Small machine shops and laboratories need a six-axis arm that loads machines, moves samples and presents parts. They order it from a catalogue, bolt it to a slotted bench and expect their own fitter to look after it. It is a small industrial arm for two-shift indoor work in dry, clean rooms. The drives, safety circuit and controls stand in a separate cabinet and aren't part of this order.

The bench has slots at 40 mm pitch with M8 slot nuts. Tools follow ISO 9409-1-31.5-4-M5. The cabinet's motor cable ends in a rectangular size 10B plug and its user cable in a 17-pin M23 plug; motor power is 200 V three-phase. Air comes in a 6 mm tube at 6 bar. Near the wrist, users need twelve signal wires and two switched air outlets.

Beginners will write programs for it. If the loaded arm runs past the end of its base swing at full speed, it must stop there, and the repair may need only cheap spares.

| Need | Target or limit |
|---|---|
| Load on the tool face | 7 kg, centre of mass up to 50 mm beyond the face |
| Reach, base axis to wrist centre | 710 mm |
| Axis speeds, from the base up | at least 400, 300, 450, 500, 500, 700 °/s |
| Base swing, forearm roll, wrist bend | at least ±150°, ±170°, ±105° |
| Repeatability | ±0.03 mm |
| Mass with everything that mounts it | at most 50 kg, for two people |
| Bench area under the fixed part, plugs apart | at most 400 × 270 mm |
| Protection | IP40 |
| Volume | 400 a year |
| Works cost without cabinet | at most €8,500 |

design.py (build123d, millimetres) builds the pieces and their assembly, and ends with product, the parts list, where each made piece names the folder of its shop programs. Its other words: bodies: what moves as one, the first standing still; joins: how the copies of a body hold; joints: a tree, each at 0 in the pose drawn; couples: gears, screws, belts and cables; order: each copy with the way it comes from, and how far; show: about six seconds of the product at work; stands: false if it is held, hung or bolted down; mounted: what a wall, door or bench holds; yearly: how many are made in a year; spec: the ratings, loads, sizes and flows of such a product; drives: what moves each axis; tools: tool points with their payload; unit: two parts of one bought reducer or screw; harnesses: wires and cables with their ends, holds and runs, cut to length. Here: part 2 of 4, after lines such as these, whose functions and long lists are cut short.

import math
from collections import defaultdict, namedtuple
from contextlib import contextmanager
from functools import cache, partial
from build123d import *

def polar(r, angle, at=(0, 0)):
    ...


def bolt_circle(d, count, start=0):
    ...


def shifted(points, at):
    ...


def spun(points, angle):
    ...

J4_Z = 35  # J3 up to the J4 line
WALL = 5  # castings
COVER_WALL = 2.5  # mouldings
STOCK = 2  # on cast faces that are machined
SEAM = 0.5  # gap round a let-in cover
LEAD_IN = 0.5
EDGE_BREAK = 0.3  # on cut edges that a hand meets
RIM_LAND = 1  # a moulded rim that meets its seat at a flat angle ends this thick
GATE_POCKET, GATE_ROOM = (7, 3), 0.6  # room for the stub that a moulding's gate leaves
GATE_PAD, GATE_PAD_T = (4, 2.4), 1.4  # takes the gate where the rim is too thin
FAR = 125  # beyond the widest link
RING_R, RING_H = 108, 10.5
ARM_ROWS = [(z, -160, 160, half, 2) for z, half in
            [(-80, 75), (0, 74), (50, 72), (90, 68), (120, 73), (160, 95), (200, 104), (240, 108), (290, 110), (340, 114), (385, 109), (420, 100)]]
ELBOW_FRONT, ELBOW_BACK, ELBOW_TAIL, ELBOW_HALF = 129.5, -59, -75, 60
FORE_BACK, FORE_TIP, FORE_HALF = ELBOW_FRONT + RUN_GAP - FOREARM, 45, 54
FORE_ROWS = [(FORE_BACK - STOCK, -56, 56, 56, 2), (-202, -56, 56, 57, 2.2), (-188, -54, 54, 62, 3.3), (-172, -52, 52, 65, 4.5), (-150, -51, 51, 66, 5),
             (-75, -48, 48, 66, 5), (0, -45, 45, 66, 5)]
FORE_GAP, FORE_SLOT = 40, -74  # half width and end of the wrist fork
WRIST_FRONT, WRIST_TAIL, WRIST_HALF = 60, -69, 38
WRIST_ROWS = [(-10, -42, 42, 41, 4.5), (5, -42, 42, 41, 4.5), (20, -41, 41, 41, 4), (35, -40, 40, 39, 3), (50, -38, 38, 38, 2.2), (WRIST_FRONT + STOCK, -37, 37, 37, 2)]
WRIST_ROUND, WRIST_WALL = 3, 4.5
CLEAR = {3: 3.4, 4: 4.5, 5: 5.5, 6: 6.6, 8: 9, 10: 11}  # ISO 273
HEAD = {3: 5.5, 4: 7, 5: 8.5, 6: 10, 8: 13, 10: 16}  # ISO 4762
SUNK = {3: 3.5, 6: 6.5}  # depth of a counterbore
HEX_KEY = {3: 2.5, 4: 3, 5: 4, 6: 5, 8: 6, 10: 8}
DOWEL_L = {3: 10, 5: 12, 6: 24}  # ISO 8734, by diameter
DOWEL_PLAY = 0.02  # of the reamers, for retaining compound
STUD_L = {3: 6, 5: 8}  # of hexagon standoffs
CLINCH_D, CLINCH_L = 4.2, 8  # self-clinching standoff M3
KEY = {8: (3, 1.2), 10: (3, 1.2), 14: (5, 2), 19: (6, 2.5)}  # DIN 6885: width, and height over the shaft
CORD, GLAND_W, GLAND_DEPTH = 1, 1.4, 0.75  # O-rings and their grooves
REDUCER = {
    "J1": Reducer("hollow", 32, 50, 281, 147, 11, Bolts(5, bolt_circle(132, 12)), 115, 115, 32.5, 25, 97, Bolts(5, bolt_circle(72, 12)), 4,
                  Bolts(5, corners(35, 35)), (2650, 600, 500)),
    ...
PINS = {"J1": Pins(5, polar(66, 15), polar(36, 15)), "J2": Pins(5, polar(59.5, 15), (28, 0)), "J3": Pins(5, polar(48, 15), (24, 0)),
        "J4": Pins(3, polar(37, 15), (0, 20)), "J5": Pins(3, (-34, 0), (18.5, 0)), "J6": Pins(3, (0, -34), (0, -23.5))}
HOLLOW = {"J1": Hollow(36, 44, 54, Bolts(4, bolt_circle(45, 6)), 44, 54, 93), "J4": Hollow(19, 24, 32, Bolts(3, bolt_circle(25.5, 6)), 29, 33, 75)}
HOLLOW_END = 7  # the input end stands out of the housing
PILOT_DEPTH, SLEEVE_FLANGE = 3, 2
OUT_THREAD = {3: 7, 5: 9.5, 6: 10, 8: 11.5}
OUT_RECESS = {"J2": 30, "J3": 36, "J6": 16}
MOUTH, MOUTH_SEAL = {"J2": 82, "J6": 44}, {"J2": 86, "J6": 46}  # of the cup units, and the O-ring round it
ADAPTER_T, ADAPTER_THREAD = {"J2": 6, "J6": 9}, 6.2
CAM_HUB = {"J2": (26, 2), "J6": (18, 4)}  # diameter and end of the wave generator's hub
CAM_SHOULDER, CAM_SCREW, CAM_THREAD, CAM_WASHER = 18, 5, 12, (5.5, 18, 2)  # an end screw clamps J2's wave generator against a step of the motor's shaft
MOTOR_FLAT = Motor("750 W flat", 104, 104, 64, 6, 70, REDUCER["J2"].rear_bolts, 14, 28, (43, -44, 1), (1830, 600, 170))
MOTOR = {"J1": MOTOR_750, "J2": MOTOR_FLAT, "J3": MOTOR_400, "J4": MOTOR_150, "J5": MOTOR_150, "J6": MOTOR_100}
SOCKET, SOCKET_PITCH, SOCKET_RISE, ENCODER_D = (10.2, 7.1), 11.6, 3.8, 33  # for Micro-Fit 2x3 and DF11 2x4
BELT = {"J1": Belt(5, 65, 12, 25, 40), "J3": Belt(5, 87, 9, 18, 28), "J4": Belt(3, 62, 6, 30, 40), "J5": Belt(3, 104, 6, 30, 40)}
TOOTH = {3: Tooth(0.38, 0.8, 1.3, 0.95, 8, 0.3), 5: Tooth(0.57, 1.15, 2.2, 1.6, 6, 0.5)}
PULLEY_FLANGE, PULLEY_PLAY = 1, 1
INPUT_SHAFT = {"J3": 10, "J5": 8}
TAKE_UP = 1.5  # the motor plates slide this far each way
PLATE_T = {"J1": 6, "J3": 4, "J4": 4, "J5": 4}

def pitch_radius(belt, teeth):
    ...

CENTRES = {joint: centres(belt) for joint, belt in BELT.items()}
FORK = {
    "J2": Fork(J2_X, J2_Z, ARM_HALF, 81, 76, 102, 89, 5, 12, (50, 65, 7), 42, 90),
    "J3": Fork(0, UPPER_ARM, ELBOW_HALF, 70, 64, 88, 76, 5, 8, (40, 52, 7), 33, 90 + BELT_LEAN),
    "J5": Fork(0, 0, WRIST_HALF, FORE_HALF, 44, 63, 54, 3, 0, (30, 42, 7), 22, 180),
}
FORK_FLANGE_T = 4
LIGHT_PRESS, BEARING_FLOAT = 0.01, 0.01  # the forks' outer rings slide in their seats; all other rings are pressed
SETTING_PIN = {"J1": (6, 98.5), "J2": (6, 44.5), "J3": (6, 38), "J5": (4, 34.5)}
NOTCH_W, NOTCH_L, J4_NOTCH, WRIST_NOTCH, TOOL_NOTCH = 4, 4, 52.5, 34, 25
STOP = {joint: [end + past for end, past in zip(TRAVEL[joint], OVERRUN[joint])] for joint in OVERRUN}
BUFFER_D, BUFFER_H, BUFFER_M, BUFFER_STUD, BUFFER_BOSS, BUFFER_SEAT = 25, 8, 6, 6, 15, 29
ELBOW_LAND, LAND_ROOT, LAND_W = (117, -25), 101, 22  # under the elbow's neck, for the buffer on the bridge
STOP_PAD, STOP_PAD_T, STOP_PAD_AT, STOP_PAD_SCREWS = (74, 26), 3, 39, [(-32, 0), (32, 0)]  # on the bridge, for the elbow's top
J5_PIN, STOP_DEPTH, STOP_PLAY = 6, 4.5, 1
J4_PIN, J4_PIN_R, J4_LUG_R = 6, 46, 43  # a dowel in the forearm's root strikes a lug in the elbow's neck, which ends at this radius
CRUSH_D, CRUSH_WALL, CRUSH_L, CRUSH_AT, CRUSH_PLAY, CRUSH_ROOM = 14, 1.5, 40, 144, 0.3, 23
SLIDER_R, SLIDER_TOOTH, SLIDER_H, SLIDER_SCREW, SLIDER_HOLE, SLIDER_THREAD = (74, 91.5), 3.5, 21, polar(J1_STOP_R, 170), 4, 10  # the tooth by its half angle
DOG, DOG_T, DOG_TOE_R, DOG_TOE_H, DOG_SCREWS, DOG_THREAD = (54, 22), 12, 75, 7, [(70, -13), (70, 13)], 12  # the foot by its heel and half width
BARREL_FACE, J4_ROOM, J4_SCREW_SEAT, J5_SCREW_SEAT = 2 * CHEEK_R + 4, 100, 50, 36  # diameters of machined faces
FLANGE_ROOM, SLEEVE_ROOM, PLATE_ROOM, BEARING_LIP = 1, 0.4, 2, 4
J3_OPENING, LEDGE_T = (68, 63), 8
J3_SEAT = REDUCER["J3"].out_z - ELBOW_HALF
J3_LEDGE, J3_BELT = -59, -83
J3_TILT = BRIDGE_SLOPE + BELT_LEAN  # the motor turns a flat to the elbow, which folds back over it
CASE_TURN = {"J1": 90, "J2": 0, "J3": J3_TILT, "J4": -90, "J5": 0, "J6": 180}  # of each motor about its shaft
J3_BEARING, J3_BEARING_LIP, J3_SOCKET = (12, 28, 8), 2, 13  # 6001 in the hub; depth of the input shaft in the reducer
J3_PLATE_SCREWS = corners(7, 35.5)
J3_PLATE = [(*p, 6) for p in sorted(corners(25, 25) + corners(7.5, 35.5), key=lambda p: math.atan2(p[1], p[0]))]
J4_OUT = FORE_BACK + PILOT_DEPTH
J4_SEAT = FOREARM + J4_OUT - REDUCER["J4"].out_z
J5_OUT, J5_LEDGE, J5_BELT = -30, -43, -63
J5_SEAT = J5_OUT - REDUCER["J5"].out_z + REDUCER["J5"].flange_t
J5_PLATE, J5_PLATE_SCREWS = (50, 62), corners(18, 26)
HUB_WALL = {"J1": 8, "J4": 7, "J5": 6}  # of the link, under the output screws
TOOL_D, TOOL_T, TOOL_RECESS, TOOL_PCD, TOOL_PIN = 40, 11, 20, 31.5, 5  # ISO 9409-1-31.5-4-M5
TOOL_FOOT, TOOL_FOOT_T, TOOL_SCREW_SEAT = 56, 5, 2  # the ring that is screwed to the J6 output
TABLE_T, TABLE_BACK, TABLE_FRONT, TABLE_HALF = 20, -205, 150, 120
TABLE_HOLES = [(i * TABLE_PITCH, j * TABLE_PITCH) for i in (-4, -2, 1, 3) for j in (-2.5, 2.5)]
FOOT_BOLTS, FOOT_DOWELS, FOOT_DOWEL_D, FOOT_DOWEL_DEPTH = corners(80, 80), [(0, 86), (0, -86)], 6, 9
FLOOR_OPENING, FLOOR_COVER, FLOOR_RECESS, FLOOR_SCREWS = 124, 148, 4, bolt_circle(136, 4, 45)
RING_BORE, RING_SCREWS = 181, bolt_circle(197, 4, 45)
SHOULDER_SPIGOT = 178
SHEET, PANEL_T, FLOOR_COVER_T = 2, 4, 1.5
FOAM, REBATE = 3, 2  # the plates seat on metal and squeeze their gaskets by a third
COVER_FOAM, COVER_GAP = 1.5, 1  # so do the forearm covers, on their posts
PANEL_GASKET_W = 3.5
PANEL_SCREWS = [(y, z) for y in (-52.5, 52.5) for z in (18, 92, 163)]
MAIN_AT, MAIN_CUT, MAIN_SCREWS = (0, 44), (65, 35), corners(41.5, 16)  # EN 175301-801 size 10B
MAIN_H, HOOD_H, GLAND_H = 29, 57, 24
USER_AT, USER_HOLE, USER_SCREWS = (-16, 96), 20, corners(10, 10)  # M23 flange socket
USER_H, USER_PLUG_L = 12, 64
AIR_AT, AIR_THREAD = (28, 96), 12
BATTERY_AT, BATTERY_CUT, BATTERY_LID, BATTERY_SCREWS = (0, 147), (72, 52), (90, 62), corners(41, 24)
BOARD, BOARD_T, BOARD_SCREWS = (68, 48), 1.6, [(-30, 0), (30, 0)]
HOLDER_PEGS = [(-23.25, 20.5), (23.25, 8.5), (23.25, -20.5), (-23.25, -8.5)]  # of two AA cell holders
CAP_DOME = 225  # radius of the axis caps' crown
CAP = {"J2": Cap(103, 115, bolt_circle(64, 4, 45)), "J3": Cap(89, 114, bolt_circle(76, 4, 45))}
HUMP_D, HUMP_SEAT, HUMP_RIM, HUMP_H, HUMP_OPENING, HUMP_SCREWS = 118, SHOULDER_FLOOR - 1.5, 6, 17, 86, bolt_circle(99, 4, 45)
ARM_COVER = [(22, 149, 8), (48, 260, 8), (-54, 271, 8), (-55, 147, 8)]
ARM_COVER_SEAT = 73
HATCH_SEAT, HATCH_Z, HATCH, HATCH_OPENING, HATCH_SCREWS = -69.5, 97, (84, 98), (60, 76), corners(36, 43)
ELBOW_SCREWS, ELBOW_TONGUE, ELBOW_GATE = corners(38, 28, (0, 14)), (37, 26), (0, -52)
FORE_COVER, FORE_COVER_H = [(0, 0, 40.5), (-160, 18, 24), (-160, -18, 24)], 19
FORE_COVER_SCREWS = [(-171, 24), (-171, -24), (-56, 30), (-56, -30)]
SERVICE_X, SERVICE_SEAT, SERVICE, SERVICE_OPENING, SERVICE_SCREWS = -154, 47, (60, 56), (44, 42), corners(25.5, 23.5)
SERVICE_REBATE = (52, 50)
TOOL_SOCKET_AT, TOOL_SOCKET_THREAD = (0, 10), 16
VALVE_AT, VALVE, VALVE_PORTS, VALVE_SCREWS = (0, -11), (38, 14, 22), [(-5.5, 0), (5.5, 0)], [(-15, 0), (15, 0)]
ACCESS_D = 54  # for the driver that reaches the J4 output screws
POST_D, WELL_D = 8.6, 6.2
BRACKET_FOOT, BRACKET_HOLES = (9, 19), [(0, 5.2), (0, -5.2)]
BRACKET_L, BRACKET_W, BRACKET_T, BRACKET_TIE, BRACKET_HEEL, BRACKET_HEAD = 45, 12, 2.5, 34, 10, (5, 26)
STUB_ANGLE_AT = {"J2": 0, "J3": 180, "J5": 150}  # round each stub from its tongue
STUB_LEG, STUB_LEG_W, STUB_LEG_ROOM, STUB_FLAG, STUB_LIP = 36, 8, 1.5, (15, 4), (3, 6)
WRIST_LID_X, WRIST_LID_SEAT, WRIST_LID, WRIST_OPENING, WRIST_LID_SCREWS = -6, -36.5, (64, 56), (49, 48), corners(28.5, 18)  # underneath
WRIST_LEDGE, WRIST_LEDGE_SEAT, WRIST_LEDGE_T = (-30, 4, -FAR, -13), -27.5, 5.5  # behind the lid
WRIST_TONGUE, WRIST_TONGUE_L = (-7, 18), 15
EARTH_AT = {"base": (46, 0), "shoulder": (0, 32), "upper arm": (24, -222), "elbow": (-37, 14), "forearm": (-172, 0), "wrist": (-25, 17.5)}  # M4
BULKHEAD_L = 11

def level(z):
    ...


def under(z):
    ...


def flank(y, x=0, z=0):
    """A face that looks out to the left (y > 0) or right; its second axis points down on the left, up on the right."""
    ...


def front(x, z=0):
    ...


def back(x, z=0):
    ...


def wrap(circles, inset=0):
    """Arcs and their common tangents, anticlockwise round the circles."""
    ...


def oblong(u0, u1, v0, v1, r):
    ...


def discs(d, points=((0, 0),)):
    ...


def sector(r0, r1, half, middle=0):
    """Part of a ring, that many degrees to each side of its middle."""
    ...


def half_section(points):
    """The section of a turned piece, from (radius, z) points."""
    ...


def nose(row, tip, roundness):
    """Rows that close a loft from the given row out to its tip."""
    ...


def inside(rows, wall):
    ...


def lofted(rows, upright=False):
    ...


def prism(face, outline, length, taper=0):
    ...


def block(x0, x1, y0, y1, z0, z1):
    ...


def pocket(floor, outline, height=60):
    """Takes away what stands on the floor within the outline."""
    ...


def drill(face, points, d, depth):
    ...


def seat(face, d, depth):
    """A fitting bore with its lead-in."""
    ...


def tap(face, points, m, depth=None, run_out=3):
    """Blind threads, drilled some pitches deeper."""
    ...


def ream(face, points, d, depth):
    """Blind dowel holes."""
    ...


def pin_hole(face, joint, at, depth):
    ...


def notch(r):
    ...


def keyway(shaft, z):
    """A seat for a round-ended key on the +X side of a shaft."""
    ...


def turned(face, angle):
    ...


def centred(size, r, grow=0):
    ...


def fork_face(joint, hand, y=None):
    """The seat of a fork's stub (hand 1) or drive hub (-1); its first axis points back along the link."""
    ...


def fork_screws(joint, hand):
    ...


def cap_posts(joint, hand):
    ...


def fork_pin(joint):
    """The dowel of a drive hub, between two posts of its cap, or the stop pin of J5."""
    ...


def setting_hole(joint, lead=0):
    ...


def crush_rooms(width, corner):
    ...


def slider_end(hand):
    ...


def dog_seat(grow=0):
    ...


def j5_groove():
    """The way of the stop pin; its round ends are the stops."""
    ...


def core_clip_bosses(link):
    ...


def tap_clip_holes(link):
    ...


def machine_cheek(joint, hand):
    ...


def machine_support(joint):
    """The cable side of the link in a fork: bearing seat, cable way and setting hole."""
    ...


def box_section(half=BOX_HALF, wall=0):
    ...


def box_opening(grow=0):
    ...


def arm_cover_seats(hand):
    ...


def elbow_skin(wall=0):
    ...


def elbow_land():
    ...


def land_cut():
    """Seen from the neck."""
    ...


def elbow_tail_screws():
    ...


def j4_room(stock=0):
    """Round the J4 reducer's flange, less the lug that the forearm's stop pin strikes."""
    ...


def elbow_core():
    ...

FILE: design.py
@cache
def make_elbow_housing():
    with BuildPart() as elbow:
        add(elbow_skin())
        add(elbow_land())
        add(block(ELBOW_BACK, ELBOW_FRONT, -ELBOW_HALF, ELBOW_HALF, -FAR, FAR), mode=Mode.INTERSECT)
        add(elbow_core(), mode=Mode.SUBTRACT)
        for joint, face, room in (("J3", flank(J3_SEAT), discs(REDUCER["J3"].flange + FLANGE_ROOM)), ("J4", front(J4_SEAT, J4_Z), j4_room())):
            reducer = REDUCER[joint]
            pocket(face, room)
            seat(face, reducer.pilot, 10)
            drill(face, reducer.bolts.points, reducer.bolts.m, 10)
            pin_hole(face, joint, PINS[joint].housing, 10)
        machine_support("J3")
        pocket(front(ELBOW_FRONT - NOTCH_L, J4_Z), notch(J4_NOTCH))
        pocket(front(LAND_ROOT), land_cut())
        tap(back(ELBOW_BACK), elbow_tail_screws(), 3)
        tap(back(ELBOW_BACK), [EARTH_AT["elbow"]], 4)
        tap_clip_holes("elbow")
    return elbow.part


def j5_ledge():
    return turned(flank(J5_LEDGE, -CENTRES["J5"]), 180)


def j5_motor_opening(stock=0):
    return centred((45, 43), 6, -stock) + oblong(stock - 13, 13 - stock, 0, 29 - stock, 5 - stock)


def service_seat():
    return Plane((SERVICE_X, 0, SERVICE_SEAT))


def forearm_window():
    return oblong(-163, -82, -31, 31, 12)


@cache
def forearm_skin():
    return lofted(FORE_ROWS + nose(FORE_ROWS[-1], FORE_TIP, 2))


def forearm_gap():
    return prism(level(-70), oblong(FORE_SLOT, 70, -FORE_GAP, FORE_GAP, 10), 140)


@cache
def forearm_core():
    room = FORE_HALF - 7
    with BuildPart() as core:
        add(lofted(inside(FORE_ROWS, WALL)))
        add(block(J4_OUT + HUB_WALL["J4"] + STOCK, FORE_SLOT - WALL, -room, room, -FAR, FAR), mode=Mode.INTERSECT)
        add(block(-140, 0, -FAR, J5_LEDGE + LEDGE_T, -FAR, FAR), mode=Mode.SUBTRACT)
        pocket(service_seat().offset(-7), centred(SERVICE, 5, 4))
        core_clip_bosses("forearm")
        extrude(service_seat().offset(-8) * centred(SERVICE_OPENING, 6), 18)
        extrude(flank(room - 1) * forearm_window(), 11)
        extrude(j5_ledge().offset(-9) * j5_motor_opening(STOCK), 23)
        extrude(front(FORE_BACK - STOCK - 1) * discs(HOLLOW["J4"].collar - 2 * STOCK), 18)
        extrude(front(FORE_SLOT - WALL - 1) * discs(ACCESS_D - 2 * STOCK), WALL + 2)
    return core.part


@cache
def make_forearm():
    roll, bend, sleeve = REDUCER["J4"], REDUCER["J5"], HOLLOW["J4"]
    with BuildPart() as forearm:
        add(forearm_skin())
        add(block(FORE_BACK, FAR, -FORE_HALF, FORE_HALF, -FAR, FAR), mode=Mode.INTERSECT)
        add(forearm_gap(), mode=Mode.SUBTRACT)
        add(forearm_core(), mode=Mode.SUBTRACT)
        # J4 output seat
        seat(back(FORE_BACK), roll.out_d, PILOT_DEPTH)
        drill(back(J4_OUT), [(0, 0)], sleeve.flange + SLEEVE_ROOM, SLEEVE_FLANGE)
        drill(back(J4_OUT), [(0, 0)], sleeve.collar, HUB_WALL["J4"])
        drill(back(J4_OUT), roll.out_bolts.points, CLEAR[roll.out_bolts.m], HUB_WALL["J4"])
        pin_hole(back(J4_OUT), "J4", PINS["J4"].output, HUB_WALL["J4"])
        pocket(front(J4_OUT + HUB_WALL["J4"]), discs(J4_SCREW_SEAT), 3)
        pocket(back(FORE_BACK + NOTCH_L), notch(J4_NOTCH))
        drill(back(FORE_BACK), [(0, -J4_PIN_R)], J4_PIN + DOWEL_PLAY, DOWEL_L[J4_PIN] / 2 + 1)
        drill(front(FORE_SLOT), [(0, 0)], ACCESS_D, WALL)
        # J5 reducer, stub and motor
        pocket(flank(J5_SEAT), discs(bend.flange + FLANGE_ROOM))
        seat(flank(J5_SEAT), bend.body, 10)
        drill(flank(J5_SEAT), bend.bolts.points, bend.bolts.m, 10)
        pin_hole(flank(J5_SEAT), "J5", PINS["J5"].housing, 10)
        machine_cheek("J5", 1)
        drill(fork_face("J5", 1), [fork_pin("J5")], J5_PIN + DOWEL_PLAY, FORE_HALF - FORE_GAP)
        pocket(j5_ledge(), centred(J5_PLATE, 6, PLATE_ROOM))
        pocket(j5_ledge(), j5_motor_opening(), -LEDGE_T)
        drill(j5_ledge(), J5_PLATE_SCREWS, 3, LEDGE_T)
        # earth screw, clip holes, covers and service plate
        tap(flank(FORE_HALF), [EARTH_AT["forearm"]], 4)
        tap_clip_holes("forearm")
        for hand in (1, -1):
            tap(flank(hand * FORE_HALF), FORE_COVER_SCREWS, 3)
        pocket(service_seat(), centred(SERVICE, 5, SEAM))
        pocket(service_seat(), centred(SERVICE_REBATE, 12), -REBATE)
        drill(service_seat(), SERVICE_SCREWS, 3, 7)
    return forearm.part


@cache
def wrist_skin(wall=0):
    rows = inside(WRIST_ROWS, wall)
    return lofted(rows + nose(rows[0], WRIST_TAIL + wall, WRIST_ROUND))


def wrist_tongue_screws():
    return shifted(spun(BRACKET_HOLES, 90), WRIST_TONGUE)


def wrist_opening():
    """With a bay over the motor's plugs."""
    return centred(WRIST_OPENING, 6) + oblong(2.5 - WRIST_LID[0] / 2, 0, -14, 14, 3)


def wrist_lid_seat():
    return under(WRIST_LID_SEAT).shift_origin((WRIST_LID_X, 0, WRIST_LID_SEAT))


@cache
def wrist_core():
    with BuildPart() as core:
        add(wrist_skin(WRIST_WALL))
        add(block(-FAR, 44, WALL - WRIST_HALF, WRIST_HALF - WALL, -FAR, FAR), mode=Mode.INTERSECT)
        pocket(flank(J5_OUT + HUB_WALL["J5"] + STOCK), discs(54))
        pocket(flank(WRIST_HALF - 10), discs(70))
        pocket(flank(WRIST_HALF - 7.5), discs(10, setting_hole("J5", FORK["J5"].lead)[0]))
        pocket(wrist_lid_seat().offset(-WALL), centred(WRIST_LID, 7, 3))
        pocket(level(WRIST_LEDGE_SEAT + WRIST_LEDGE_T), oblong(*WRIST_LEDGE, 3), -20)
        extrude(wrist_lid_seat().offset(WRIST_LID_SEAT - WRIST_LEDGE_SEAT + STOCK) * wrist_opening(), 14)
        extrude(flank(WRIST_HALF - 11) * discs(FORK["J5"].bearing[1] - 8), 16)
        extrude(front(36) * discs(REDUCER["J6"].pilot - 2 * STOCK), 27)
    return core.part


@cache
def make_wrist_body():
    bend, twist = REDUCER["J5"], REDUCER["J6"]
    with BuildPart() as wrist:
        add(wrist_skin())
        add(block(-FAR, WRIST_FRONT, -WRIST_HALF, WRIST_HALF, -FAR, FAR), mode=Mode.INTERSECT)
        add(wrist_core(), mode=Mode.SUBTRACT)
        # J5 output seat; its screws go in through the bearing bore
        seat(flank(-WRIST_HALF), bend.out_d, WRIST_HALF + J5_OUT)
        drill(flank(J5_OUT), bend.out_bolts.points, CLEAR[bend.out_bolts.m], HUB_WALL["J5"])
        drill(flank(J5_OUT + HUB_WALL["J5"]), [(0, 0)], J5_SCREW_SEAT, 2)
        pin_hole(flank(J5_OUT), "J5", PINS["J5"].output, HUB_WALL["J5"] + STOCK)
        machine_support("J5")
        pocket(flank(WRIST_HALF - STOP_DEPTH), j5_groove())
        # J6 reducer
        seat(front(WRIST_FRONT), twist.pilot, 17)
        tap(front(WRIST_FRONT), twist.bolts.points, twist.bolts.m)
        ream(front(WRIST_FRONT), [PINS["J6"].housing], PINS["J6"].d, 6)
        pocket(front(WRIST_FRONT - NOTCH_L), notch(WRIST_NOTCH))
        # lid, and the ledge behind it
        pocket(wrist_lid_seat(), centred(WRIST_LID, 7, SEAM))
        drill(wrist_lid_seat(), WRIST_LID_SCREWS, 3, WALL)
        pocket(wrist_lid_seat().offset(WRIST_LID_SEAT - WRIST_LEDGE_SEAT), centred(WRIST_OPENING, 6, -SEAM))
        drill(under(WRIST_LEDGE_SEAT), wrist_tongue_screws(), 3, WRIST_LEDGE_T)
        drill(under(WRIST_LEDGE_SEAT), [EARTH_AT["wrist"]], 4, WRIST_LEDGE_T)
    return wrist.part


# ================================================================ moulded covers
# A cover is its shape less the same shape one wall smaller; hollow posts carry the screws down to their seat.
Cover = namedtuple("Cover", "shape seats gate", defaults=[None])  # gate: where the rim is relieved, to keep the gate off the seat


def cap_shape(joint, wall=0):
    cap, fork = CAP[joint], FORK[joint]
    top, r, dome = cap.top - fork.seat - FORK_FLANGE_T - wall, cap.d / 2 + wall, CAP_DOME - wall
    rim = top - dome + math.sqrt(dome ** 2 - r ** 2)
    with BuildPart() as shape:
        with BuildSketch(Plane.XZ):
            with BuildLine():
                Polyline((0, top), (0, -wall), (r, -wall), (r, rim))
                RadiusArc((r, rim), (0, top), -dome)
            make_face()
        revolve(axis=Axis.Z)
    return shape.part


def hump_shape(wall=0):
    r = HUMP_D / 2 - wall
    with BuildPart() as shape:
        with BuildSketch(Plane.XZ) as section:
            with BuildLine():
                Polyline((r - 1, HUMP_RIM - wall), (r, 0), (0, 0), (0, HUMP_H - wall))
                TangentArc((0, HUMP_H - wall), (r - 1, HUMP_RIM - wall), tangent=(1, 0))
            make_face()
            fillet(section.vertices().sort_by(Axis.X)[-2], 5 - wall)
        revolve(axis=Axis.Z)
    return shape.part


def arm_cover_shape(wall=0, margin=0):
    with BuildPart() as shape:
        extrude(Plane.XZ.offset(ARM_COVER_SEAT - wall - margin) * wrap(ARM_COVER, -wall - margin), 60 + margin)
        add(lofted(inside(ARM_ROWS, wall), upright=True), mode=Mode.INTERSECT)
    return shape.part


def elbow_cover_shape(wall=0):
    with BuildPart() as shape:
        add(elbow_skin(wall) & block(-FAR, ELBOW_BACK - RIM_LAND, -FAR, FAR, -FAR, FAR))
        extrude(shape.faces().sort_by(Axis.X)[-1], RIM_LAND)
    return shape.part


def forearm_cover_shape(wall=0):
    with BuildPart() as shape:
        extrude(level(COVER_GAP) * wrap(FORE_COVER, wall), FORE_COVER_H - COVER_GAP - wall, taper=5)
        fillet(shape.edges().group_by(Axis.Z)[-1], 12 - wall)
    return shape.part


COVER = {
    "shoulder cap": Cover(partial(cap_shape, "J2"), [(Plane.XY, CAP["J2"].posts)]),
    "elbow cap": Cover(partial(cap_shape, "J3"), [(Plane.XY, CAP["J3"].posts)]),
    "shoulder": Cover(hump_shape, [(Plane.XY, HUMP_SCREWS)], (0, HUMP_D / 2)),
    "arm": Cover(arm_cover_shape, arm_cover_seats(-1)),
    "elbow": Cover(elbow_cover_shape, [(back(ELBOW_BACK), ELBOW_SCREWS)], ELBOW_GATE),
    "forearm": Cover(forearm_cover_shape, [(level(COVER_GAP), FORE_COVER_SCREWS)]),
}


def screw_wells(cover):
    with BuildPart() as wells:
        for face, screws in cover.seats:
            extrude(face.offset(COVER_WALL) * discs(WELL_D, screws), 42, taper=-1)
            extrude(face * discs(CLEAR[3], screws), COVER_WALL)
    return wells.part


def gate_pocket(cover):
    return prism(cover.seats[0][0], Pos(*cover.gate) * centred(GATE_POCKET, 1), GATE_ROOM, 20)


def moulding(cover):
    with BuildPart() as shell:
        add(cover.shape())
        add(cover.shape(COVER_WALL), mode=Mode.SUBTRACT)
        for face, screws in cover.seats:
            add(prism(face, discs(POST_D, screws), 45, -1) & cover.shape(COVER_WALL / 3))
        add(screw_wells(cover), mode=Mode.SUBTRACT)
        if cover.gate:
            add(gate_pocket(cover), mode=Mode.SUBTRACT)
    return shell.part


def make_shoulder_cap():
    return moulding(COVER["shoulder cap"])


def make_elbow_cap():
    return moulding(COVER["elbow cap"])


def make_shoulder_cover():
    return moulding(COVER["shoulder"])


@cache
def make_arm_cover_right():
    return moulding(COVER["arm"])


def make_arm_cover_left():
    with BuildPart() as cover:
        mirror(make_arm_cover_right(), Plane.XZ)
    return cover.part


def make_elbow_cover():
    y, z = ELBOW_GATE
    with BuildPart() as cover:
        add(moulding(COVER["elbow"]))
        extrude(back(ELBOW_BACK - GATE_ROOM) * Pos(y, z + GATE_PAD[1] / 2) * centred(GATE_PAD, 0.5), GATE_PAD_T)
    return cover.part


def make_forearm_cover():
    with BuildPart() as cover:
        add(moulding(COVER["forearm"]))
        extrude(discs(POST_D - 1, FORE_COVER_SCREWS), COVER_GAP, taper=-3)  # feet of the posts
        drill(level(COVER_GAP), FORE_COVER_SCREWS, CLEAR[3], COVER_GAP)
    return cover.part


# ================================================================ turned and milled pieces
def table_outline():
    return oblong(TABLE_BACK, TABLE_FRONT, -TABLE_HALF, TABLE_HALF, 6)


def make_table_plate():
    with BuildPart() as plate:
        extrude(table_outline(), -TABLE_T)
        chamfer(plate.faces().filter_by(Axis.Z).edges(), EDGE_BREAK)
        with Locations(*TABLE_HOLES):  # M8 screws into the table's slot nuts
            CounterBoreHole(CLEAR[8] / 2, HEAD[8] / 2 + 1, 9)
        drill(Plane.XY, FOOT_BOLTS, 10, TABLE_T)
        drill(Plane.XY, FOOT_DOWELS, FOOT_DOWEL_D + DOWEL_PLAY, TABLE_T)
    return plate.part


def ring_section():
    r = RING_BORE / 2
    return [(r, 0), (RING_R - 1, 0), (RING_R, 1), (RING_R, RING_H - 1), (RING_R - 1, RING_H), (r, RING_H)]


def make_base_ring():
    points, pin = setting_hole("J1")
    with BuildPart() as ring:
        revolve(half_section(ring_section()), Axis.Z)
        drill(level(RING_H), RING_SCREWS, CLEAR[3], RING_H)
        drill(level(RING_H), RING_SCREWS, HEAD[3] + 1, 4)
        drill(level(RING_H), points, CLEAR[pin], RING_H)
    return ring.part


def dog_foot():
    return dog_seat(-0.05) & discs(SHOULDER_SPIGOT)


def dog_toe():
    return sector(DOG_TOE_R, SHOULDER_SPIGOT / 2, 180 - SLIDER_TOOTH - STOP["J1"][1])


def make_j1_stop_dog():
    """Let into the shoulder's sole, so that the walls of its seat take the blow."""
    with BuildPart() as dog:
        extrude(dog_foot(), DOG_T)
        extrude(level(DOG_T) * dog_toe(), DOG_TOE_H)
        drill(level(DOG_T), DOG_SCREWS, CLEAR[6], DOG_T)
        drill(level(DOG_T), DOG_SCREWS, HEAD[6] + 1, SUNK[6])
    return dog.part


def slider_outline():
    return sector(*SLIDER_R, 180 - CRUSH_AT, 180) - crush_rooms(2 * CRUSH_ROOM, 1)


def slider_tooth():
    return sector(*SLIDER_R, SLIDER_TOOTH, 180)


def make_j1_stop_slider():
    """Runs between the reducer's flange and the base's wall; a screw head at each end centres a tube."""
    with BuildPart() as slider:
        extrude(slider_outline(), CRUSH_D)
        extrude(slider_tooth(), SLIDER_H)
        drill(level(CRUSH_D), [SLIDER_SCREW], SLIDER_HOLE, CRUSH_D)
        drill(level(CRUSH_D), [SLIDER_SCREW], HEAD[3] + 1, SUNK[3])
        for hand in (1, -1):
            tap(slider_end(hand), [(0, 0)], 6, SLIDER_THREAD)
    return slider.part


def make_j1_crush_tube():
    with BuildPart() as tube:
        extrude(discs(CRUSH_D) - discs(CRUSH_D - 2 * CRUSH_WALL), CRUSH_L)
    return tube.part


def hub_section(joint):
    fork, spigot = FORK[joint], OUT_RECESS[joint] / 2 - 0.01
    r, nose_r, end = fork.flange / 2, fork.bore / 2 - 0.015, fork.half - fork.seat
    race, lip = (J3_BEARING[1] - LIGHT_PRESS) / 2, FORK_FLANGE_T - J3_BEARING_LIP
    bore = [(12, lip), (race, lip), (race, end - 2), (race + LEAD_IN, end - 2.5)] if joint == "J3" else [(12, end - 2.5)]
    return [*bore, (spigot - LEAD_IN, end - 2.5), (spigot, end - 2), (spigot, end), (nose_r - LEAD_IN, end), (nose_r, end + LEAD_IN), (nose_r, 0),
            (r, 0), (r, FORK_FLANGE_T - LEAD_IN), (r - LEAD_IN, FORK_FLANGE_T), (12, FORK_FLANGE_T)]


def drive_hub(joint):
    """Goes through the right cheek and joins it to the reducer's output."""
    fork, bolts, top = FORK[joint], REDUCER[joint].out_bolts, level(FORK_FLANGE_T)
    with BuildPart() as hub:
        revolve(half_section(hub_section(joint)), Axis.Z)
        drill(top, bolts.points, CLEAR[bolts.m], 20)
        drill(top, bolts.points, HEAD[bolts.m] + 1, bolts.m + 0.5)
        drill(top, fork_screws(joint, -1), CLEAR[fork.m], FORK_FLANGE_T)
        drill(top, cap_posts(joint, -1), 3, 20)
        for at in (PINS[joint].output, fork_pin(joint)):
            pin_hole(top, joint, at, 20)
    return hub.part


def make_j2_hub():
    return drive_hub("J2")


def make_j3_hub():
    return drive_hub("J3")


def j3_shaft_steps():
    """Heights on the reducer's axis: foot, collar, bearing, pulley seat and end."""
    collar, half = REDUCER["J3"].out_z - PILOT_DEPTH, pulley_half("J3")
    bearing = J3_SEAT + FORK["J3"].seat + FORK_FLANGE_T - J3_BEARING_LIP - J3_BEARING[2]
    return collar - J3_SOCKET, collar, bearing, input_pulley_z("J3") - half, input_pulley_z("J3") + half - 0.2


def j3_key_heights():
    return j3_shaft_steps()[0] + J3_SOCKET / 2, input_pulley_z("J3")


def j3_shaft_section():
    foot, collar, bearing, pulley, end = j3_shaft_steps()
    r, journal = INPUT_SHAFT["J3"] / 2 - 0.01, (J3_BEARING[0] + LIGHT_PRESS) / 2
    return [(0, foot), (r - LEAD_IN, foot), (r, foot + LEAD_IN), (r, collar), (journal + 1.2, collar), (journal + 1.2, bearing), (journal, bearing),
            (journal, pulley - 0.3), (journal - 0.3, pulley), (r, pulley), (r, end - LEAD_IN), (r - LEAD_IN, end), (0, end)]


def make_j3_shaft():
    """Brings the belt's drive through the hub to the wave generator."""
    with BuildPart() as shaft:
        revolve(half_section(j3_shaft_section()), Axis.Z)
        for z in j3_key_heights():
            add(keyway(INPUT_SHAFT["J3"], z), mode=Mode.SUBTRACT)
        tap(level(j3_shaft_steps()[-1]), [(0, 0)], 4)
    return shaft.part


def stub_section(joint):
    fork = FORK[joint]
    r, nose_r, journal, way = fork.flange / 2, fork.bore / 2 - 0.015, (fork.bearing[0] + LIGHT_PRESS) / 2, fork.way / 2
    collar = fork.half - fork.seat
    end = collar - fork.bearing[2]
    return [(way + 1.5, end), (journal - LEAD_IN, end), (journal, end + LEAD_IN), (journal, collar), (journal + 1.5, collar), (journal + 1.5, collar + 1.5),
            (nose_r - LEAD_IN, collar + 1.5), (nose_r, collar + 2), (nose_r, 0), (r, 0), (r, FORK_FLANGE_T - LEAD_IN), (r - LEAD_IN, FORK_FLANGE_T),
            (way + 3, FORK_FLANGE_T), (way, FORK_FLANGE_T - 3), (way, end + 1.5)]

def stub_angle_seat(joint):
    """Its first axis points into the stub's bore."""
    r = FORK[joint].way / 2 - STUB_LEG_ROOM + BRACKET_HEEL - BRACKET_T
    return turned(Plane((*polar(r, STUB_ANGLE_AT[joint]), FORK_FLANGE_T)), STUB_ANGLE_AT[joint] + 180)


def cable_stub(joint):
    """Goes through the left cheek, carries the support bearing and passes the harness."""
    fork, top = FORK[joint], level(FORK_FLANGE_T)
    with BuildPart() as stub:
        revolve(half_section(stub_section(joint)), Axis.Z)
        drill(top, fork_screws(joint, 1), CLEAR[fork.m], FORK_FLANGE_T)
        if joint in CAP:
            drill(top, setting_hole(joint)[0], CLEAR[SETTING_PIN[joint][0]], FORK_FLANGE_T)
        else:
            drill(top, [fork_pin(joint)], J5_PIN + DOWEL_PLAY, FORK_FLANGE_T)  # backs the stop pin
        drill(top, [(fork.pcd / 2, v) for _, v in BRACKET_HOLES] + (CAP[joint].posts if joint in CAP else []), 3, 20)
        tap(stub_angle_seat(joint), BRACKET_HOLES, 3)
        if joint == "J2":
            tap(top, [EARTH_AT["shoulder"]], 4)
    return stub.part


def make_j2_stub():
    return cable_stub("J2")


def make_j3_stub():
    return cable_stub("J3")


def make_j5_stub():
    return cable_stub("J5")


def adapter_section(joint):
    r, spigot, pilot, t = REDUCER[joint].pilot / 2 - 1, MOUTH[joint] / 2 - 0.015, MOTOR[joint].pilot / 2, ADAPTER_T[joint]
    return [(pilot + GLAND_W, 0), (r - LEAD_IN, 0), (r, LEAD_IN), (r, t), (spigot, t), (spigot, t + 1), (spigot - LEAD_IN, t + 1.5), (pilot, t + 1.5),
            (pilot, GLAND_DEPTH), (pilot + GLAND_W, GLAND_DEPTH)]


def motor_adapter(joint):
    """Centres a direct motor on its reducer and shuts the grease in, with an O-ring on each face."""
    rear, bolts = REDUCER[joint].rear_bolts, MOTOR[joint].bolts
    with BuildPart() as adapter:
        revolve(half_section(adapter_section(joint)), Axis.Z)
        drill(under(0), rear.points, CLEAR[rear.m], ADAPTER_T[joint])
        if bolts != rear:
            tap(under(0), [(u, -v) for u, v in bolts.points], bolts.m, ADAPTER_THREAD, 1.7)
    return adapter.part


def make_j2_adapter():
    return motor_adapter("J2")


def make_j6_adapter():
    return motor_adapter("J6")


def sleeve_section(joint):
    sleeve, top = HOLLOW[joint], HUB_WALL[joint] - 0.5
    r, collar = sleeve.bore / 2 - 0.75, sleeve.collar / 2 - 0.05
    way = r - 1.5
    return [(way, -sleeve.length), (r, -sleeve.length), (r, 0), (sleeve.flange / 2, 0), (sleeve.flange / 2, SLEEVE_FLANGE), (collar, SLEEVE_FLANGE),
            (collar, top - LEAD_IN), (collar - LEAD_IN, top), (way + 4, top), (way, top - 5)]


def cable_sleeve(joint):
    """Keeps the harness off the input shaft and the motor plate; its flange is trapped between link and reducer."""
    with BuildPart() as sleeve:
        revolve(half_section(sleeve_section(joint)), Axis.Z)
    return sleeve.part


def make_j1_sleeve():
    return cable_sleeve("J1")


def make_j4_sleeve():
    return cable_sleeve("J4")


def tip_radius(belt, teeth):
    return pitch_radius(belt, teeth) - TOOTH[belt.pitch].cord


def toothed(belt, teeth):
    tooth, r = TOOTH[belt.pitch], tip_radius(belt, teeth)
    root = r - tooth.depth + tooth.root
    groove = wrap([(root, 0, tooth.root), (root + tooth.depth, 0, tooth.root + polar(tooth.depth, tooth.flare)[1])])
    with BuildSketch() as wheel:
        Circle(r)
        with PolarLocations(0, teeth):
            add(groove, mode=Mode.SUBTRACT)
        fillet([v for v in wheel.vertices() if Vector(v).length > r - 0.01], tooth.tip)
    return wheel.sketch


def cut_grooves(belt, teeth):
    extrude(discs(2 * tip_radius(belt, teeth) + 1) - toothed(belt, teeth), belt.width / 2 + PULLEY_PLAY, both=True, mode=Mode.SUBTRACT)


def pulley_section(joint):
    belt, shaft = BELT[joint], HOLLOW[joint]
    r, half = tip_radius(belt, belt.driven), belt.width / 2 + PULLEY_PLAY
    return [(shaft.bore / 2, -half), (r, -half), (r, half), (r + 2.5, half), (r + 2.5, half + 3), (shaft.end_d / 2 + LEAD_IN, half + 3),
            (shaft.end_d / 2, half + 2.5), (shaft.end_d / 2, half + PULLEY_FLANGE), (shaft.bore / 2, half + PULLEY_FLANGE)]


def hollow_pulley(joint):
    belt, bolts = BELT[joint], HOLLOW[joint].bolts
    with BuildPart() as pulley:
        revolve(half_section(pulley_section(joint)), Axis.Z)
        cut_grooves(belt, belt.driven)
        with Locations(*bolts.points):
            Hole(CLEAR[bolts.m] / 2)
    return pulley.part


def make_j1_pulley():
    return hollow_pulley("J1")


def make_j4_pulley():
    return hollow_pulley("J4")


def tool_flange_section():
    r, spigot, recess = TOOL_D / 2, OUT_RECESS["J6"] / 2 - 0.01, TOOL_RECESS / 2
    return [(6, -2), (spigot - LEAD_IN, -2), (spigot, -1.5), (spigot, 0), (TOOL_FOOT / 2, 0), (TOOL_FOOT / 2, TOOL_FOOT_T), (r, TOOL_FOOT_T),
            (r, TOOL_T - LEAD_IN), (r - LEAD_IN, TOOL_T), (recess + LEAD_IN, TOOL_T), (recess, TOOL_T - LEAD_IN), (recess, TOOL_T - 6), (6, TOOL_T - 6)]


def make_tool_flange():
    top, foot, bolts = level(TOOL_T), level(TOOL_FOOT_T), REDUCER["J6"].out_bolts
    with BuildPart() as flange:
        revolve(half_section(tool_flange_section()), Axis.Z)
        drill(top, bolt_circle(TOOL_PCD, 4, 45), 5, TOOL_T)
        drill(top, [(0, TOOL_PCD / 2)], TOOL_PIN, TOOL_T)
        drill(foot, bolts.points, CLEAR[bolts.m], TOOL_FOOT_T)
        drill(foot, bolts.points, HEAD[bolts.m] + 0.5, TOOL_FOOT_T - TOOL_SCREW_SEAT)
        pin_hole(foot, "J6", PINS["J6"].output, TOOL_FOOT_T)
        pocket(Plane.XY, notch(TOOL_NOTCH))
    return flange.part


# ================================================================ sheet pieces
def motor_plate(joint, outline, slots, m):
    """The motor's axis is the origin and the reducer lies toward -X; the slots tighten the belt."""
    motor = MOTOR[joint]
    with BuildPart() as plate:
        with BuildSketch():
            add(outline)
            Circle(motor.pilot / 2 + 0.15, mode=Mode.SUBTRACT)
            with Locations(*spun(motor.bolts.points, CASE_TURN[joint])):
                Circle(motor.bolts.m / 2, mode=Mode.SUBTRACT)
            with Locations(*slots):
                SlotCenterToCenter(2 * TAKE_UP, CLEAR[m], mode=Mode.SUBTRACT)
            if joint in HOLLOW:  # open-ended, so that the motor comes out past sleeve and harness
                SlotCenterPoint((-2 * CENTRES[joint], 0), (-CENTRES[joint], 0), HOLLOW[joint].bore + 6, mode=Mode.SUBTRACT)
        extrude(amount=PLATE_T[joint])
    return plate.part


def standoff_points(joint):
    return [(v - CENTRES[joint], u) for u, v in REDUCER[joint].rear_bolts.points]


def make_j1_motor_plate():
    return motor_plate("J1", oblong(-CENTRES["J1"] - 45, 41, -43, 43, 8), standoff_points("J1"), 5)


def make_j3_motor_plate():
    return motor_plate("J3", Rot(0, 0, J3_TILT) * wrap(J3_PLATE), spun(J3_PLATE_SCREWS, J3_TILT), 4)


def make_j4_motor_plate():
    c = CENTRES["J4"]
    return motor_plate("J4", wrap([(16, 16, 5), (15 - c, 24, 6), (-15 - c, 24, 6), (-15 - c, -24, 6), (15 - c, -24, 6), (16, -16, 5)]), standoff_points("J4"), 3)


def make_j5_motor_plate():
    return motor_plate("J5", centred(J5_PLATE, 6), J5_PLATE_SCREWS, 3)


def flat_piece(outline, thickness, *holes):
    """A flat piece with groups of round holes, each (diameter, points)."""
    with BuildPart() as piece:
        extrude(outline, thickness, dir=(0, 0, 1))
        for d, points in holes:
            drill(level(thickness), points, d, thickness)
    return piece.part


def make_connector_plate():
    with BuildSketch() as blank:
        add(box_section())
        with Locations(MAIN_AT):
            RectangleRounded(*MAIN_CUT, 2, mode=Mode.SUBTRACT)
        with Locations(BATTERY_AT):
            RectangleRounded(*BATTERY_CUT, 2, mode=Mode.SUBTRACT)
    return flat_piece(blank.sketch, PANEL_T, (CLEAR[4], PANEL_SCREWS), (USER_HOLE, [USER_AT]), (AIR_THREAD + 0.3, [AIR_AT]), (4, shifted(MAIN_SCREWS, MAIN_AT)),
                      (3, shifted(USER_SCREWS, USER_AT) + shifted(BATTERY_SCREWS, BATTERY_AT)))


def make_connector_gasket():
    return flat_piece(box_opening(PANEL_GASKET_W) - box_opening(), FOAM)


def make_battery_lid():
    return flat_piece(centred(BATTERY_LID, 5), SHEET, (CLEAR[3], BATTERY_SCREWS), (CLINCH_D, BOARD_SCREWS))


def make_battery_board():
    return flat_piece(centred(BOARD, 2), BOARD_T, (3.2, BOARD_SCREWS), (2.65, HOLDER_PEGS))


def make_bottom_cover():
    return flat_piece(discs(FLOOR_COVER), FLOOR_COVER_T, (CLEAR[3], FLOOR_SCREWS))


def make_arm_hatch():
    return flat_piece(centred(HATCH, 6), SHEET, (CLEAR[3], HATCH_SCREWS))


def make_wrist_lid():
    return flat_piece(centred(WRIST_LID, 7), SHEET, (CLEAR[3], WRIST_LID_SCREWS))


def make_service_plate():
    return flat_piece(centred(SERVICE, 5), SHEET, (CLEAR[3], SERVICE_SCREWS + shifted(VALVE_SCREWS, VALVE_AT)), (TOOL_SOCKET_THREAD + 0.3, [TOOL_SOCKET_AT]),
                      (9, shifted(VALVE_PORTS, VALVE_AT)))


def make_service_gasket():
    return flat_piece(centred(SERVICE_REBATE, 12) - centred(SERVICE_OPENING, 6), FOAM)


def make_forearm_gasket():
    """Its rear end stops short of the cover's gate."""
    tip, *rear = FORE_COVER
    rounds = [tip, *((x + 1.5 * GATE_ROOM, z, r) for x, z, r in rear)]
    return flat_piece(wrap(rounds) - wrap(rounds, 3.2), COVER_FOAM)


def bracket_outline(end):
    """A foot for two screws, and a T: the harness is tied along its neck or along its head."""
    with BuildSketch() as outline:
        RectangleRounded(*BRACKET_FOOT, 3)
        Rectangle(end - 1, BRACKET_W, align=(Align.MIN, Align.CENTER))
        with Locations((end - BRACKET_HEAD[0] / 2, 0)):
            RectangleRounded(*BRACKET_HEAD, 1.5)
    return outline.sketch


def make_cable_tongue():
    return flat_piece(bracket_outline(BRACKET_L), BRACKET_T, (CLEAR[3], BRACKET_HOLES))


def make_wrist_tongue():
    return flat_piece(bracket_outline(WRIST_TONGUE_L), BRACKET_T, (CLEAR[3], BRACKET_HOLES))


def make_cable_angle():
    t, r = BRACKET_T, BRACKET_T
    with BuildPart() as angle:
        extrude(bracket_outline(BRACKET_L), t)
        split(bisect_by=Plane.YZ.offset(BRACKET_HEEL - r - t), keep=Keep.BOTTOM)
        drill(level(t), BRACKET_HOLES, CLEAR[3], t)
        revolve(angle.faces().sort_by(Axis.X)[-1], Axis((BRACKET_HEEL - r - t, 0, t + r), (0, -1, 0)), 90)
        extrude(angle.faces().sort_by(Axis.Z)[-1], BRACKET_L - t - r - 1)
        extrude(front(BRACKET_HEEL, BRACKET_L - BRACKET_HEAD[0] / 2) * centred(BRACKET_HEAD[::-1], 1.5), -t)
    return angle.part


def stub_flag(end):
    """The harness is tied along it; the lip keeps the tie on."""
    (length, height), (lip, lip_h) = STUB_FLAG, STUB_LIP
    return oblong(end - height, end, 1 - length, STUB_LEG_W / 2, 1) + oblong(end - lip_h, end, -length, lip - length, 1)


def stub_angle_outline(end):
    with BuildSketch() as outline:
        RectangleRounded(*BRACKET_FOOT, 3)
        Rectangle(end - 1, STUB_LEG_W, align=(Align.MIN, Align.CENTER))
        add(stub_flag(end))
    return outline.sketch


def make_stub_angle():
    """Reaches in through a stub and holds the inner end of the harness' coil, so that nothing moves in the bore."""
    t, r = BRACKET_T, BRACKET_T
    with BuildPart() as angle:
        extrude(stub_angle_outline(STUB_LEG), t)
        split(bisect_by=Plane.YZ.offset(BRACKET_HEEL - r - t), keep=Keep.BOTTOM)
        drill(level(t), BRACKET_HOLES, CLEAR[3], t)
        revolve(angle.faces().sort_by(Axis.X)[-1], Axis((BRACKET_HEEL - r - t, 0, -r), (0, 1, 0)), 90)
        extrude(angle.faces().sort_by(Axis.Z)[0], STUB_LEG - r - 1)
        extrude(turned(front(BRACKET_HEEL), -90) * stub_flag(STUB_LEG), -t)
    return angle.part


def make_j3_stop_pad():
    return flat_piece(centred(STOP_PAD, 4), STOP_PAD_T, (CLEAR[3], STOP_PAD_SCREWS))


# ================================================================ bought parts
def make_screw(m, length):
    with BuildPart() as screw:
        revolve(half_section([(0, -length), (0.4 * m, -length), (m / 2, 0.1 * m - length), (m / 2, 0), (HEAD[m] / 2, 0), (HEAD[m] / 2, 0.9 * m),
                              (HEAD[m] / 2 - 0.1 * m, m), (0, m)]), Axis.Z)
        with BuildSketch(level(m)):
            RegularPolygon(HEX_KEY[m] / 2, 6, major_radius=False)
        extrude(amount=-0.55 * m, mode=Mode.SUBTRACT)
    return screw.part


def make_button_screw(m, length):
    with BuildPart() as screw:
        with BuildSketch(Plane.XZ):
            with BuildLine():
                Polyline((0.42 * m, 0.55 * m), (0, 0.55 * m), (0, -length), (m / 2, -length), (m / 2, 0), (0.95 * m, 0), (0.95 * m, 0.08 * m))
                RadiusArc((0.95 * m, 0.08 * m), (0.42 * m, 0.55 * m), -m)
            make_face()
        revolve(axis=Axis.Z)
        with BuildSketch(level(0.55 * m)):
            RegularPolygon((HEX_KEY[m] - 0.5) / 2, 6, major_radius=False)
        extrude(amount=-0.35 * m, mode=Mode.SUBTRACT)
    return screw.part


def make_set_screw():
    with BuildPart() as screw:
        extrude(discs(4), -4)
        with BuildSketch():
            RegularPolygon(1, 6, major_radius=False)
        extrude(amount=-1.5, mode=Mode.SUBTRACT)
    return screw.part


def make_dowel(d):
    with BuildPart() as pin:
        extrude(discs(d), DOWEL_L[d])
        chamfer(pin.edges().filter_by(GeomType.CIRCLE), LEAD_IN)
    return pin.part


def make_ring(bore, outer, width):
    with BuildPart() as ring:
        extrude(discs(outer) - discs(bore), width)
        chamfer(ring.edges().filter_by(GeomType.CIRCLE), 0.2)
    return ring.part


def make_key():
    return keyway(INPUT_SHAFT["J3"], 0)


def make_bearing_ring(bore, across, width, outer, balls=True):
    middle = bore + (across - bore) / 3
    with BuildPart() as ring:
        add(make_ring(middle + 0.1, across, width) if outer else make_ring(bore, middle, width))
        if balls:
            with Locations((0, 0, width / 2)):
                Torus(middle / 2, width / 4 + 0.05 * outer, mode=Mode.SUBTRACT if outer else Mode.ADD)
    return ring.part


def make_standoff(m, length):
    with BuildPart() as standoff:
        with BuildSketch():
            RegularPolygon({3: 5.5, 5: 8}[m] / 2, 6, major_radius=False)
        extrude(amount=length)
        extrude(discs(m), -STUD_L[m])
        drill(level(length), [(0, 0)], m, 2.5 * m)
    return standoff.part


def make_board_standoff():
    return flat_piece(discs(CLINCH_D), CLINCH_L, (3, [(0, 0)]))


def make_buffer():
    with BuildPart() as buffer:
        extrude(discs(BUFFER_D), BUFFER_H)
        fillet(buffer.edges().sort_by(Axis.Z)[-1], 1)
        extrude(discs(BUFFER_M), -BUFFER_STUD)
    return buffer.part


def make_o_ring(bore):
    with BuildPart() as ring:
        Torus((bore + CORD) / 2, CORD / 2)
    return ring.part


def gear_sizes(joint):
    """Pitch radius, low and high end of the teeth, underside of the output ring, and top of the housing."""
    unit = REDUCER[joint]
    low, face = 2.5 - unit.depth, 0.25 if unit.kind == "short-cup" else 0.35
    return 1.27 * unit.size, low, low + face * unit.size, unit.out_z - max(OUT_THREAD[unit.out_bolts.m] + 1, unit.proud + 7), unit.out_z - unit.proud


def input_d(joint):
    return HOLLOW[joint].shaft if joint in HOLLOW else {"J3": 18, "J5": 12}[joint]


def make_reducer_housing(joint):
    """Circular spline and outer race of the crossed roller bearing."""
    unit = REDUCER[joint]
    pitch, low, high, ring, top = gear_sizes(joint)
    r, race = unit.out_d / 2 + 0.05, (ring + top) / 2
    mouth = MOUTH[joint] / 2 if joint in MOUTH else input_d(joint) / 2 + 0.05
    ledge = ring + math.copysign(0.5, pitch - r)
    with BuildPart() as housing:
        revolve(half_section([(mouth, -unit.depth), (unit.pilot / 2 - LEAD_IN, -unit.depth), (unit.pilot / 2 - 0.015, LEAD_IN - unit.depth), (unit.pilot / 2 - 0.015, 0),
                              (unit.flange / 2, 0), (unit.flange / 2, unit.flange_t), (unit.body / 2 - 0.015, unit.flange_t), (unit.body / 2 - 0.015, top - LEAD_IN),
                              (unit.body / 2 - LEAD_IN, top), (r, top), (r, race + 2.6), (r + 2.6, race), (r, race - 2.6), (r, ledge), (pitch + 0.3, ledge),
                              (pitch + 0.3, high), (pitch + 0.05, high), (pitch + 0.05, low - 0.5), (mouth, low - 0.5)]), Axis.Z)
        drill(level(unit.flange_t), unit.bolts.points, CLEAR[unit.bolts.m], unit.flange_t)
        pin_hole(level(unit.flange_t), joint, PINS[joint].housing, unit.flange_t)
        if joint in MOUTH:
            pocket(level(-unit.depth), discs(MOUTH_SEAL[joint] + 2 * GLAND_W) - discs(MOUTH_SEAL[joint]), GLAND_DEPTH)
        if unit.rear_bolts:
            pocket(level(-unit.depth), discs(unit.rear_bolts.m, unit.rear_bolts.points), 9)
    return housing.part


def make_reducer_output(joint):
    """Flexible cup and the bearing's inner race."""
    unit = REDUCER[joint]
    pitch, low, _, ring, top = gear_sizes(joint)
    r, race = unit.out_d / 2 - 0.015, (ring + top) / 2
    hole = input_d(joint) / 2 + 0.05 if joint in HOLLOW or unit.kind == "through-shaft" else 0
    with BuildPart() as output:
        revolve(half_section([(hole, ring - 0.4), (pitch - 0.8, ring - 0.4), (pitch - 0.8, low), (pitch, low), (pitch, ring), (r, ring), (r, race - 2.5),
                              (r + 2.5, race), (r, race + 2.5), (r, unit.out_z - LEAD_IN), (r - LEAD_IN, unit.out_z), (hole, unit.out_z)]), Axis.Z)
        drill(level(unit.out_z), unit.out_bolts.points, unit.out_bolts.m, OUT_THREAD[unit.out_bolts.m])
        pin_hole(level(unit.out_z), joint, PINS[joint].output, DOWEL_L[PINS[joint].d] / 2)
        if joint in OUT_RECESS:
            drill(level(unit.out_z), [(0, 0)], OUT_RECESS[joint], PILOT_DEPTH)
    return output.part


def key_block(shaft, z0, z1, play=0):
    width, height = KEY[shaft]
    return block(0, shaft / 2 + height + play, -width / 2, width / 2, z0, z1)


def input_pulley_z(joint):
    """The middle of the belt, along the reducer's axis."""
    if joint in HOLLOW:
        return -REDUCER[joint].depth - HOLLOW_END - pulley_half(joint)
    return J3_SEAT - J3_BELT if joint == "J3" else J5_BELT - J5_SEAT + REDUCER["J5"].flange_t


def pulley_half(joint):
    return BELT[joint].width / 2 + PULLEY_PLAY + PULLEY_FLANGE


def make_wave_generator(joint):
    unit = REDUCER[joint]
    pitch, low, high, ring, top = gear_sizes(joint)
    with BuildPart() as cam:
        extrude(level(low) * discs(2 * pitch - 1.7), high - low)
        drill(level(high), [(0, 0)], 1.6 * pitch, (high - low) / 3)
        if joint in HOLLOW:
            shaft, end = HOLLOW[joint], level(-unit.depth - HOLLOW_END)
            extrude(end * discs(shaft.shaft), unit.depth + HOLLOW_END + top)
            extrude(end * discs(shaft.end_d - 0.03), HOLLOW_END - 0.5)
            pocket(end, discs(shaft.bolts.m, shaft.bolts.points), 6)
            Hole(shaft.bore / 2)
        elif unit.kind == "through-shaft":
            shaft, mouth = INPUT_SHAFT[joint], unit.out_z - PILOT_DEPTH
            extrude(level(-unit.depth) * discs(input_d(joint)), unit.depth + mouth)
            drill(level(mouth), [(0, 0)], shaft, J3_SOCKET + 1)
            add(key_block(shaft, mouth - J3_SOCKET, mouth, 0.2), mode=Mode.SUBTRACT)
        elif unit.kind == "short-cup":
            shaft, z, half = INPUT_SHAFT[joint], input_pulley_z(joint), pulley_half(joint)
            extrude(level(z + half) * discs(input_d(joint)), ring - 0.5 - z - half)
            extrude(level(z - half) * discs(shaft), 2 * half)
            add(key_block(shaft, z - half + 1, z + half - 1))
        else:
            (hub, end), shaft = CAM_HUB[joint], MOTOR[joint].shaft
            extrude(level(low) * discs(hub), end - low)
            Hole(shaft / 2)
            add(key_block(shaft, low, end, 0.2), mode=Mode.SUBTRACT)
            pocket(back(0, end - 3.5), discs(4), hub)
    return cam.part


def brake_room(motor):
    """Upper face, diameter and depth."""
    return level(-round(0.62 * motor.length)), round(0.7 * motor.frame), round(0.13 * motor.length)


def brake_disc(motor, play=0):
    face, d, _ = brake_room(motor)
    return prism(face.offset(play - 2), discs(d - 6 + 2 * play), -1.5 - 2 * play)


def make_motor_brake(motor):
    face, d, depth = brake_room(motor)
    with BuildPart() as brake:
        extrude(face * (discs(d) - discs(motor.shaft + 2)), -depth)
        add(brake_disc(motor, 0.1), mode=Mode.SUBTRACT)
    return brake.part


def make_motor_encoder(motor):
    with BuildPart() as encoder:
        extrude(level(3 - motor.length) * discs(ENCODER_D), 6)
    return encoder.part


def make_motor_case(motor):
    """Stator and end caps, with the sockets for power and encoder."""
    rise, mouth, way = motor.socket
    cap = 22 if way > 0 else 16
    with BuildPart() as case:
        with BuildSketch():
            Rectangle(motor.frame, motor.frame)
            Circle(motor.across / 2 - 0.1, mode=Mode.INTERSECT)
            if way > 0 and rise < motor.frame / 2:
                split(bisect_by=Plane.XZ.offset(-rise), keep=Keep.TOP)
        extrude(amount=cap - motor.length)
        extrude(level(-motor.length) * discs(min(motor.frame, 2 * rise) - 2), cap)
        for u, v in motor.bolts.points:  # flutes for the screws and their key
            with BuildSketch(level(-motor.flange_t)):
                SlotCenterPoint((1.2 * u, 1.2 * v), (u, v), HEAD[motor.bolts.m] + 1)
            extrude(amount=-motor.length, mode=Mode.SUBTRACT)
        drill(Plane.XY, motor.bolts.points, CLEAR[motor.bolts.m], motor.flange_t)
        extrude(discs(motor.pilot - 0.03), 2.5)
        extrude(level(mouth) * oblong(-SOCKET_PITCH, SOCKET_PITCH, rise - 6, rise + 8, 1.5), -way * 14)
        with BuildSketch(level(mouth)):
            with Locations((0, rise + SOCKET_RISE)), GridLocations(SOCKET_PITCH, 0, 2, 1):
                RectangleRounded(*SOCKET, 0.3)
        extrude(amount=-way * 6.2, mode=Mode.SUBTRACT)
        drill(level(-motor.flange_t - 2), [(0, 0)], 0.5 * motor.frame + 1, 0.45 * motor.length + 1)
        drill(level(2.5), [(0, 0)], motor.shaft + 0.1, motor.length - 10)
        if motor is MOTOR_FLAT:
            drill(level(2.5), [(0, 0)], CAM_SHOULDER + 0.1, 2 * motor.flange_t)
        drill(brake_room(motor)[0], [(0, 0)], *brake_room(motor)[1:])
        pocket(level(3 - motor.length), discs(ENCODER_D), 10)
    return case.part


def make_motor_rotor(motor):
    with BuildPart() as rotor:
        extrude(level(motor.shaft_l) * discs(motor.shaft), 10 - motor.shaft_l - motor.length)
        extrude(level(10 - motor.length) * discs(ENCODER_D - 4), 1)
        add(brake_disc(motor))
        extrude(level(-motor.flange_t - 2.5) * discs(0.5 * motor.frame), -0.45 * motor.length)
        add(key_block(motor.shaft, 0.35 * motor.shaft_l, motor.shaft_l - 1))
        if motor is MOTOR_FLAT:
            shoulder = ADAPTER_T["J2"] + REDUCER["J2"].depth + gear_sizes("J2")[1]
            extrude(level(shoulder) * discs(CAM_SHOULDER), -shoulder - 2 * motor.flange_t)
            drill(level(motor.shaft_l), [(0, 0)], CAM_SCREW, CAM_THREAD)
    return rotor.part


def make_pulley(joint, teeth, bore):
    """With a keyway and a set screw opposite. A motor's pulley has no outer flange, so the slack belt slides off its end."""
    belt = BELT[joint]
    face, rim = pulley_half(joint) - PULLEY_FLANGE, discs(2 * tip_radius(belt, teeth) + 4)
    with BuildPart() as pulley:
        extrude(toothed(belt, teeth), face, both=True)
        extrude(under(-face) * rim, PULLEY_FLANGE)
        if teeth == belt.driven:
            extrude(level(face) * rim, PULLEY_FLANGE)
        Hole(bore / 2)
        add(key_block(bore, -FAR, FAR, 0.2), mode=Mode.SUBTRACT)
        pocket(back(0), discs(4))
    return pulley.part


def make_belt(joint):
    belt, tooth = BELT[joint], TOOTH[BELT[joint].pitch]
    wheels = [(0, 0, pitch_radius(belt, belt.driver)), (-CENTRES[joint], 0, pitch_radius(belt, belt.driven))]
    with BuildPart() as loop:
        extrude(wrap(wheels, -tooth.back) - wrap(wheels, tooth.cord), belt.width / 2, both=True)
    return loop.part


def make_main_socket():
    with BuildPart() as housing:
        extrude(centred((93, 43), 4), 4)
        extrude(centred((73, 43), 4), MAIN_H)
        for hand in (1, -1):  # locking levers
            extrude(level(MAIN_H - 10) * oblong(hand * 38.5 - 1.5, hand * 38.5 + 1.5, -10, 10, 1), 22)
            extrude(level(MAIN_H - 10) * oblong(hand * 37 - 2, hand * 37 + 2, -8, 8, 1), 6)
        pocket(Plane.XY, centred(MAIN_CUT, 2))
        drill(level(4), MAIN_SCREWS, CLEAR[4], 4)
    return housing.part


def make_main_insert():
    with BuildPart() as insert:
        extrude(level(4) * centred(MAIN_CUT, 2), MAIN_H - 4)
        with BuildSketch(level(MAIN_H)):
            with GridLocations(5.6, 5, 11, 6):
                Circle(1)
        extrude(amount=-6, mode=Mode.SUBTRACT)
    return insert.part


def make_main_plug():
    with BuildPart() as hood:
        extrude(centred((73, 43), 4), 14)
        extrude(level(14) * centred((73, 43), 4), HOOD_H - 14, taper=2)
        with BuildSketch(level(HOOD_H)):
            RegularPolygon(16, 6, major_radius=False)
        extrude(amount=8)
        extrude(level(HOOD_H + 8) * discs(30), GLAND_H - 8, taper=8)
        pocket(Plane.XY, centred(MAIN_CUT, 2, -1), 40)
    return hood.part


def make_user_socket():
    with BuildPart() as socket:
        extrude(centred((26, 26), 3), 2.5)
        extrude(level(-6) * discs(USER_HOLE - 0.4), USER_H + 6)
        drill(level(2.5), USER_SCREWS, CLEAR[3], 2.5)
    return socket.part


def make_user_plug():
    with BuildPart() as plug:
        revolve(half_section([(0, 0), (9.8, 0), (9.8, -6), (14, -6), (14, 14), (13, 15), (13, 44), (11, 46), (11, 56), (7, USER_PLUG_L), (0, USER_PLUG_L)]), Axis.Z)
    return plug.part


def make_panel_nut(thread):
    with BuildPart() as nut:
        with BuildSketch():
            RegularPolygon(thread / 2 + 1.5, 6, major_radius=False)
            Circle(thread / 2, mode=Mode.SUBTRACT)
        extrude(amount=3)
    return nut.part


def make_bulkhead(thread, mouth, passage=0):
    """A threaded barrel whose collar stands on the plate."""
    with BuildPart() as fitting:
        extrude(discs(thread), BULKHEAD_L, both=True)
        add(make_panel_nut(thread))
        drill(level(BULKHEAD_L), [(0, 0)], mouth, BULKHEAD_L - 2)
        if passage:
            Hole(passage / 2)
    return fitting.part
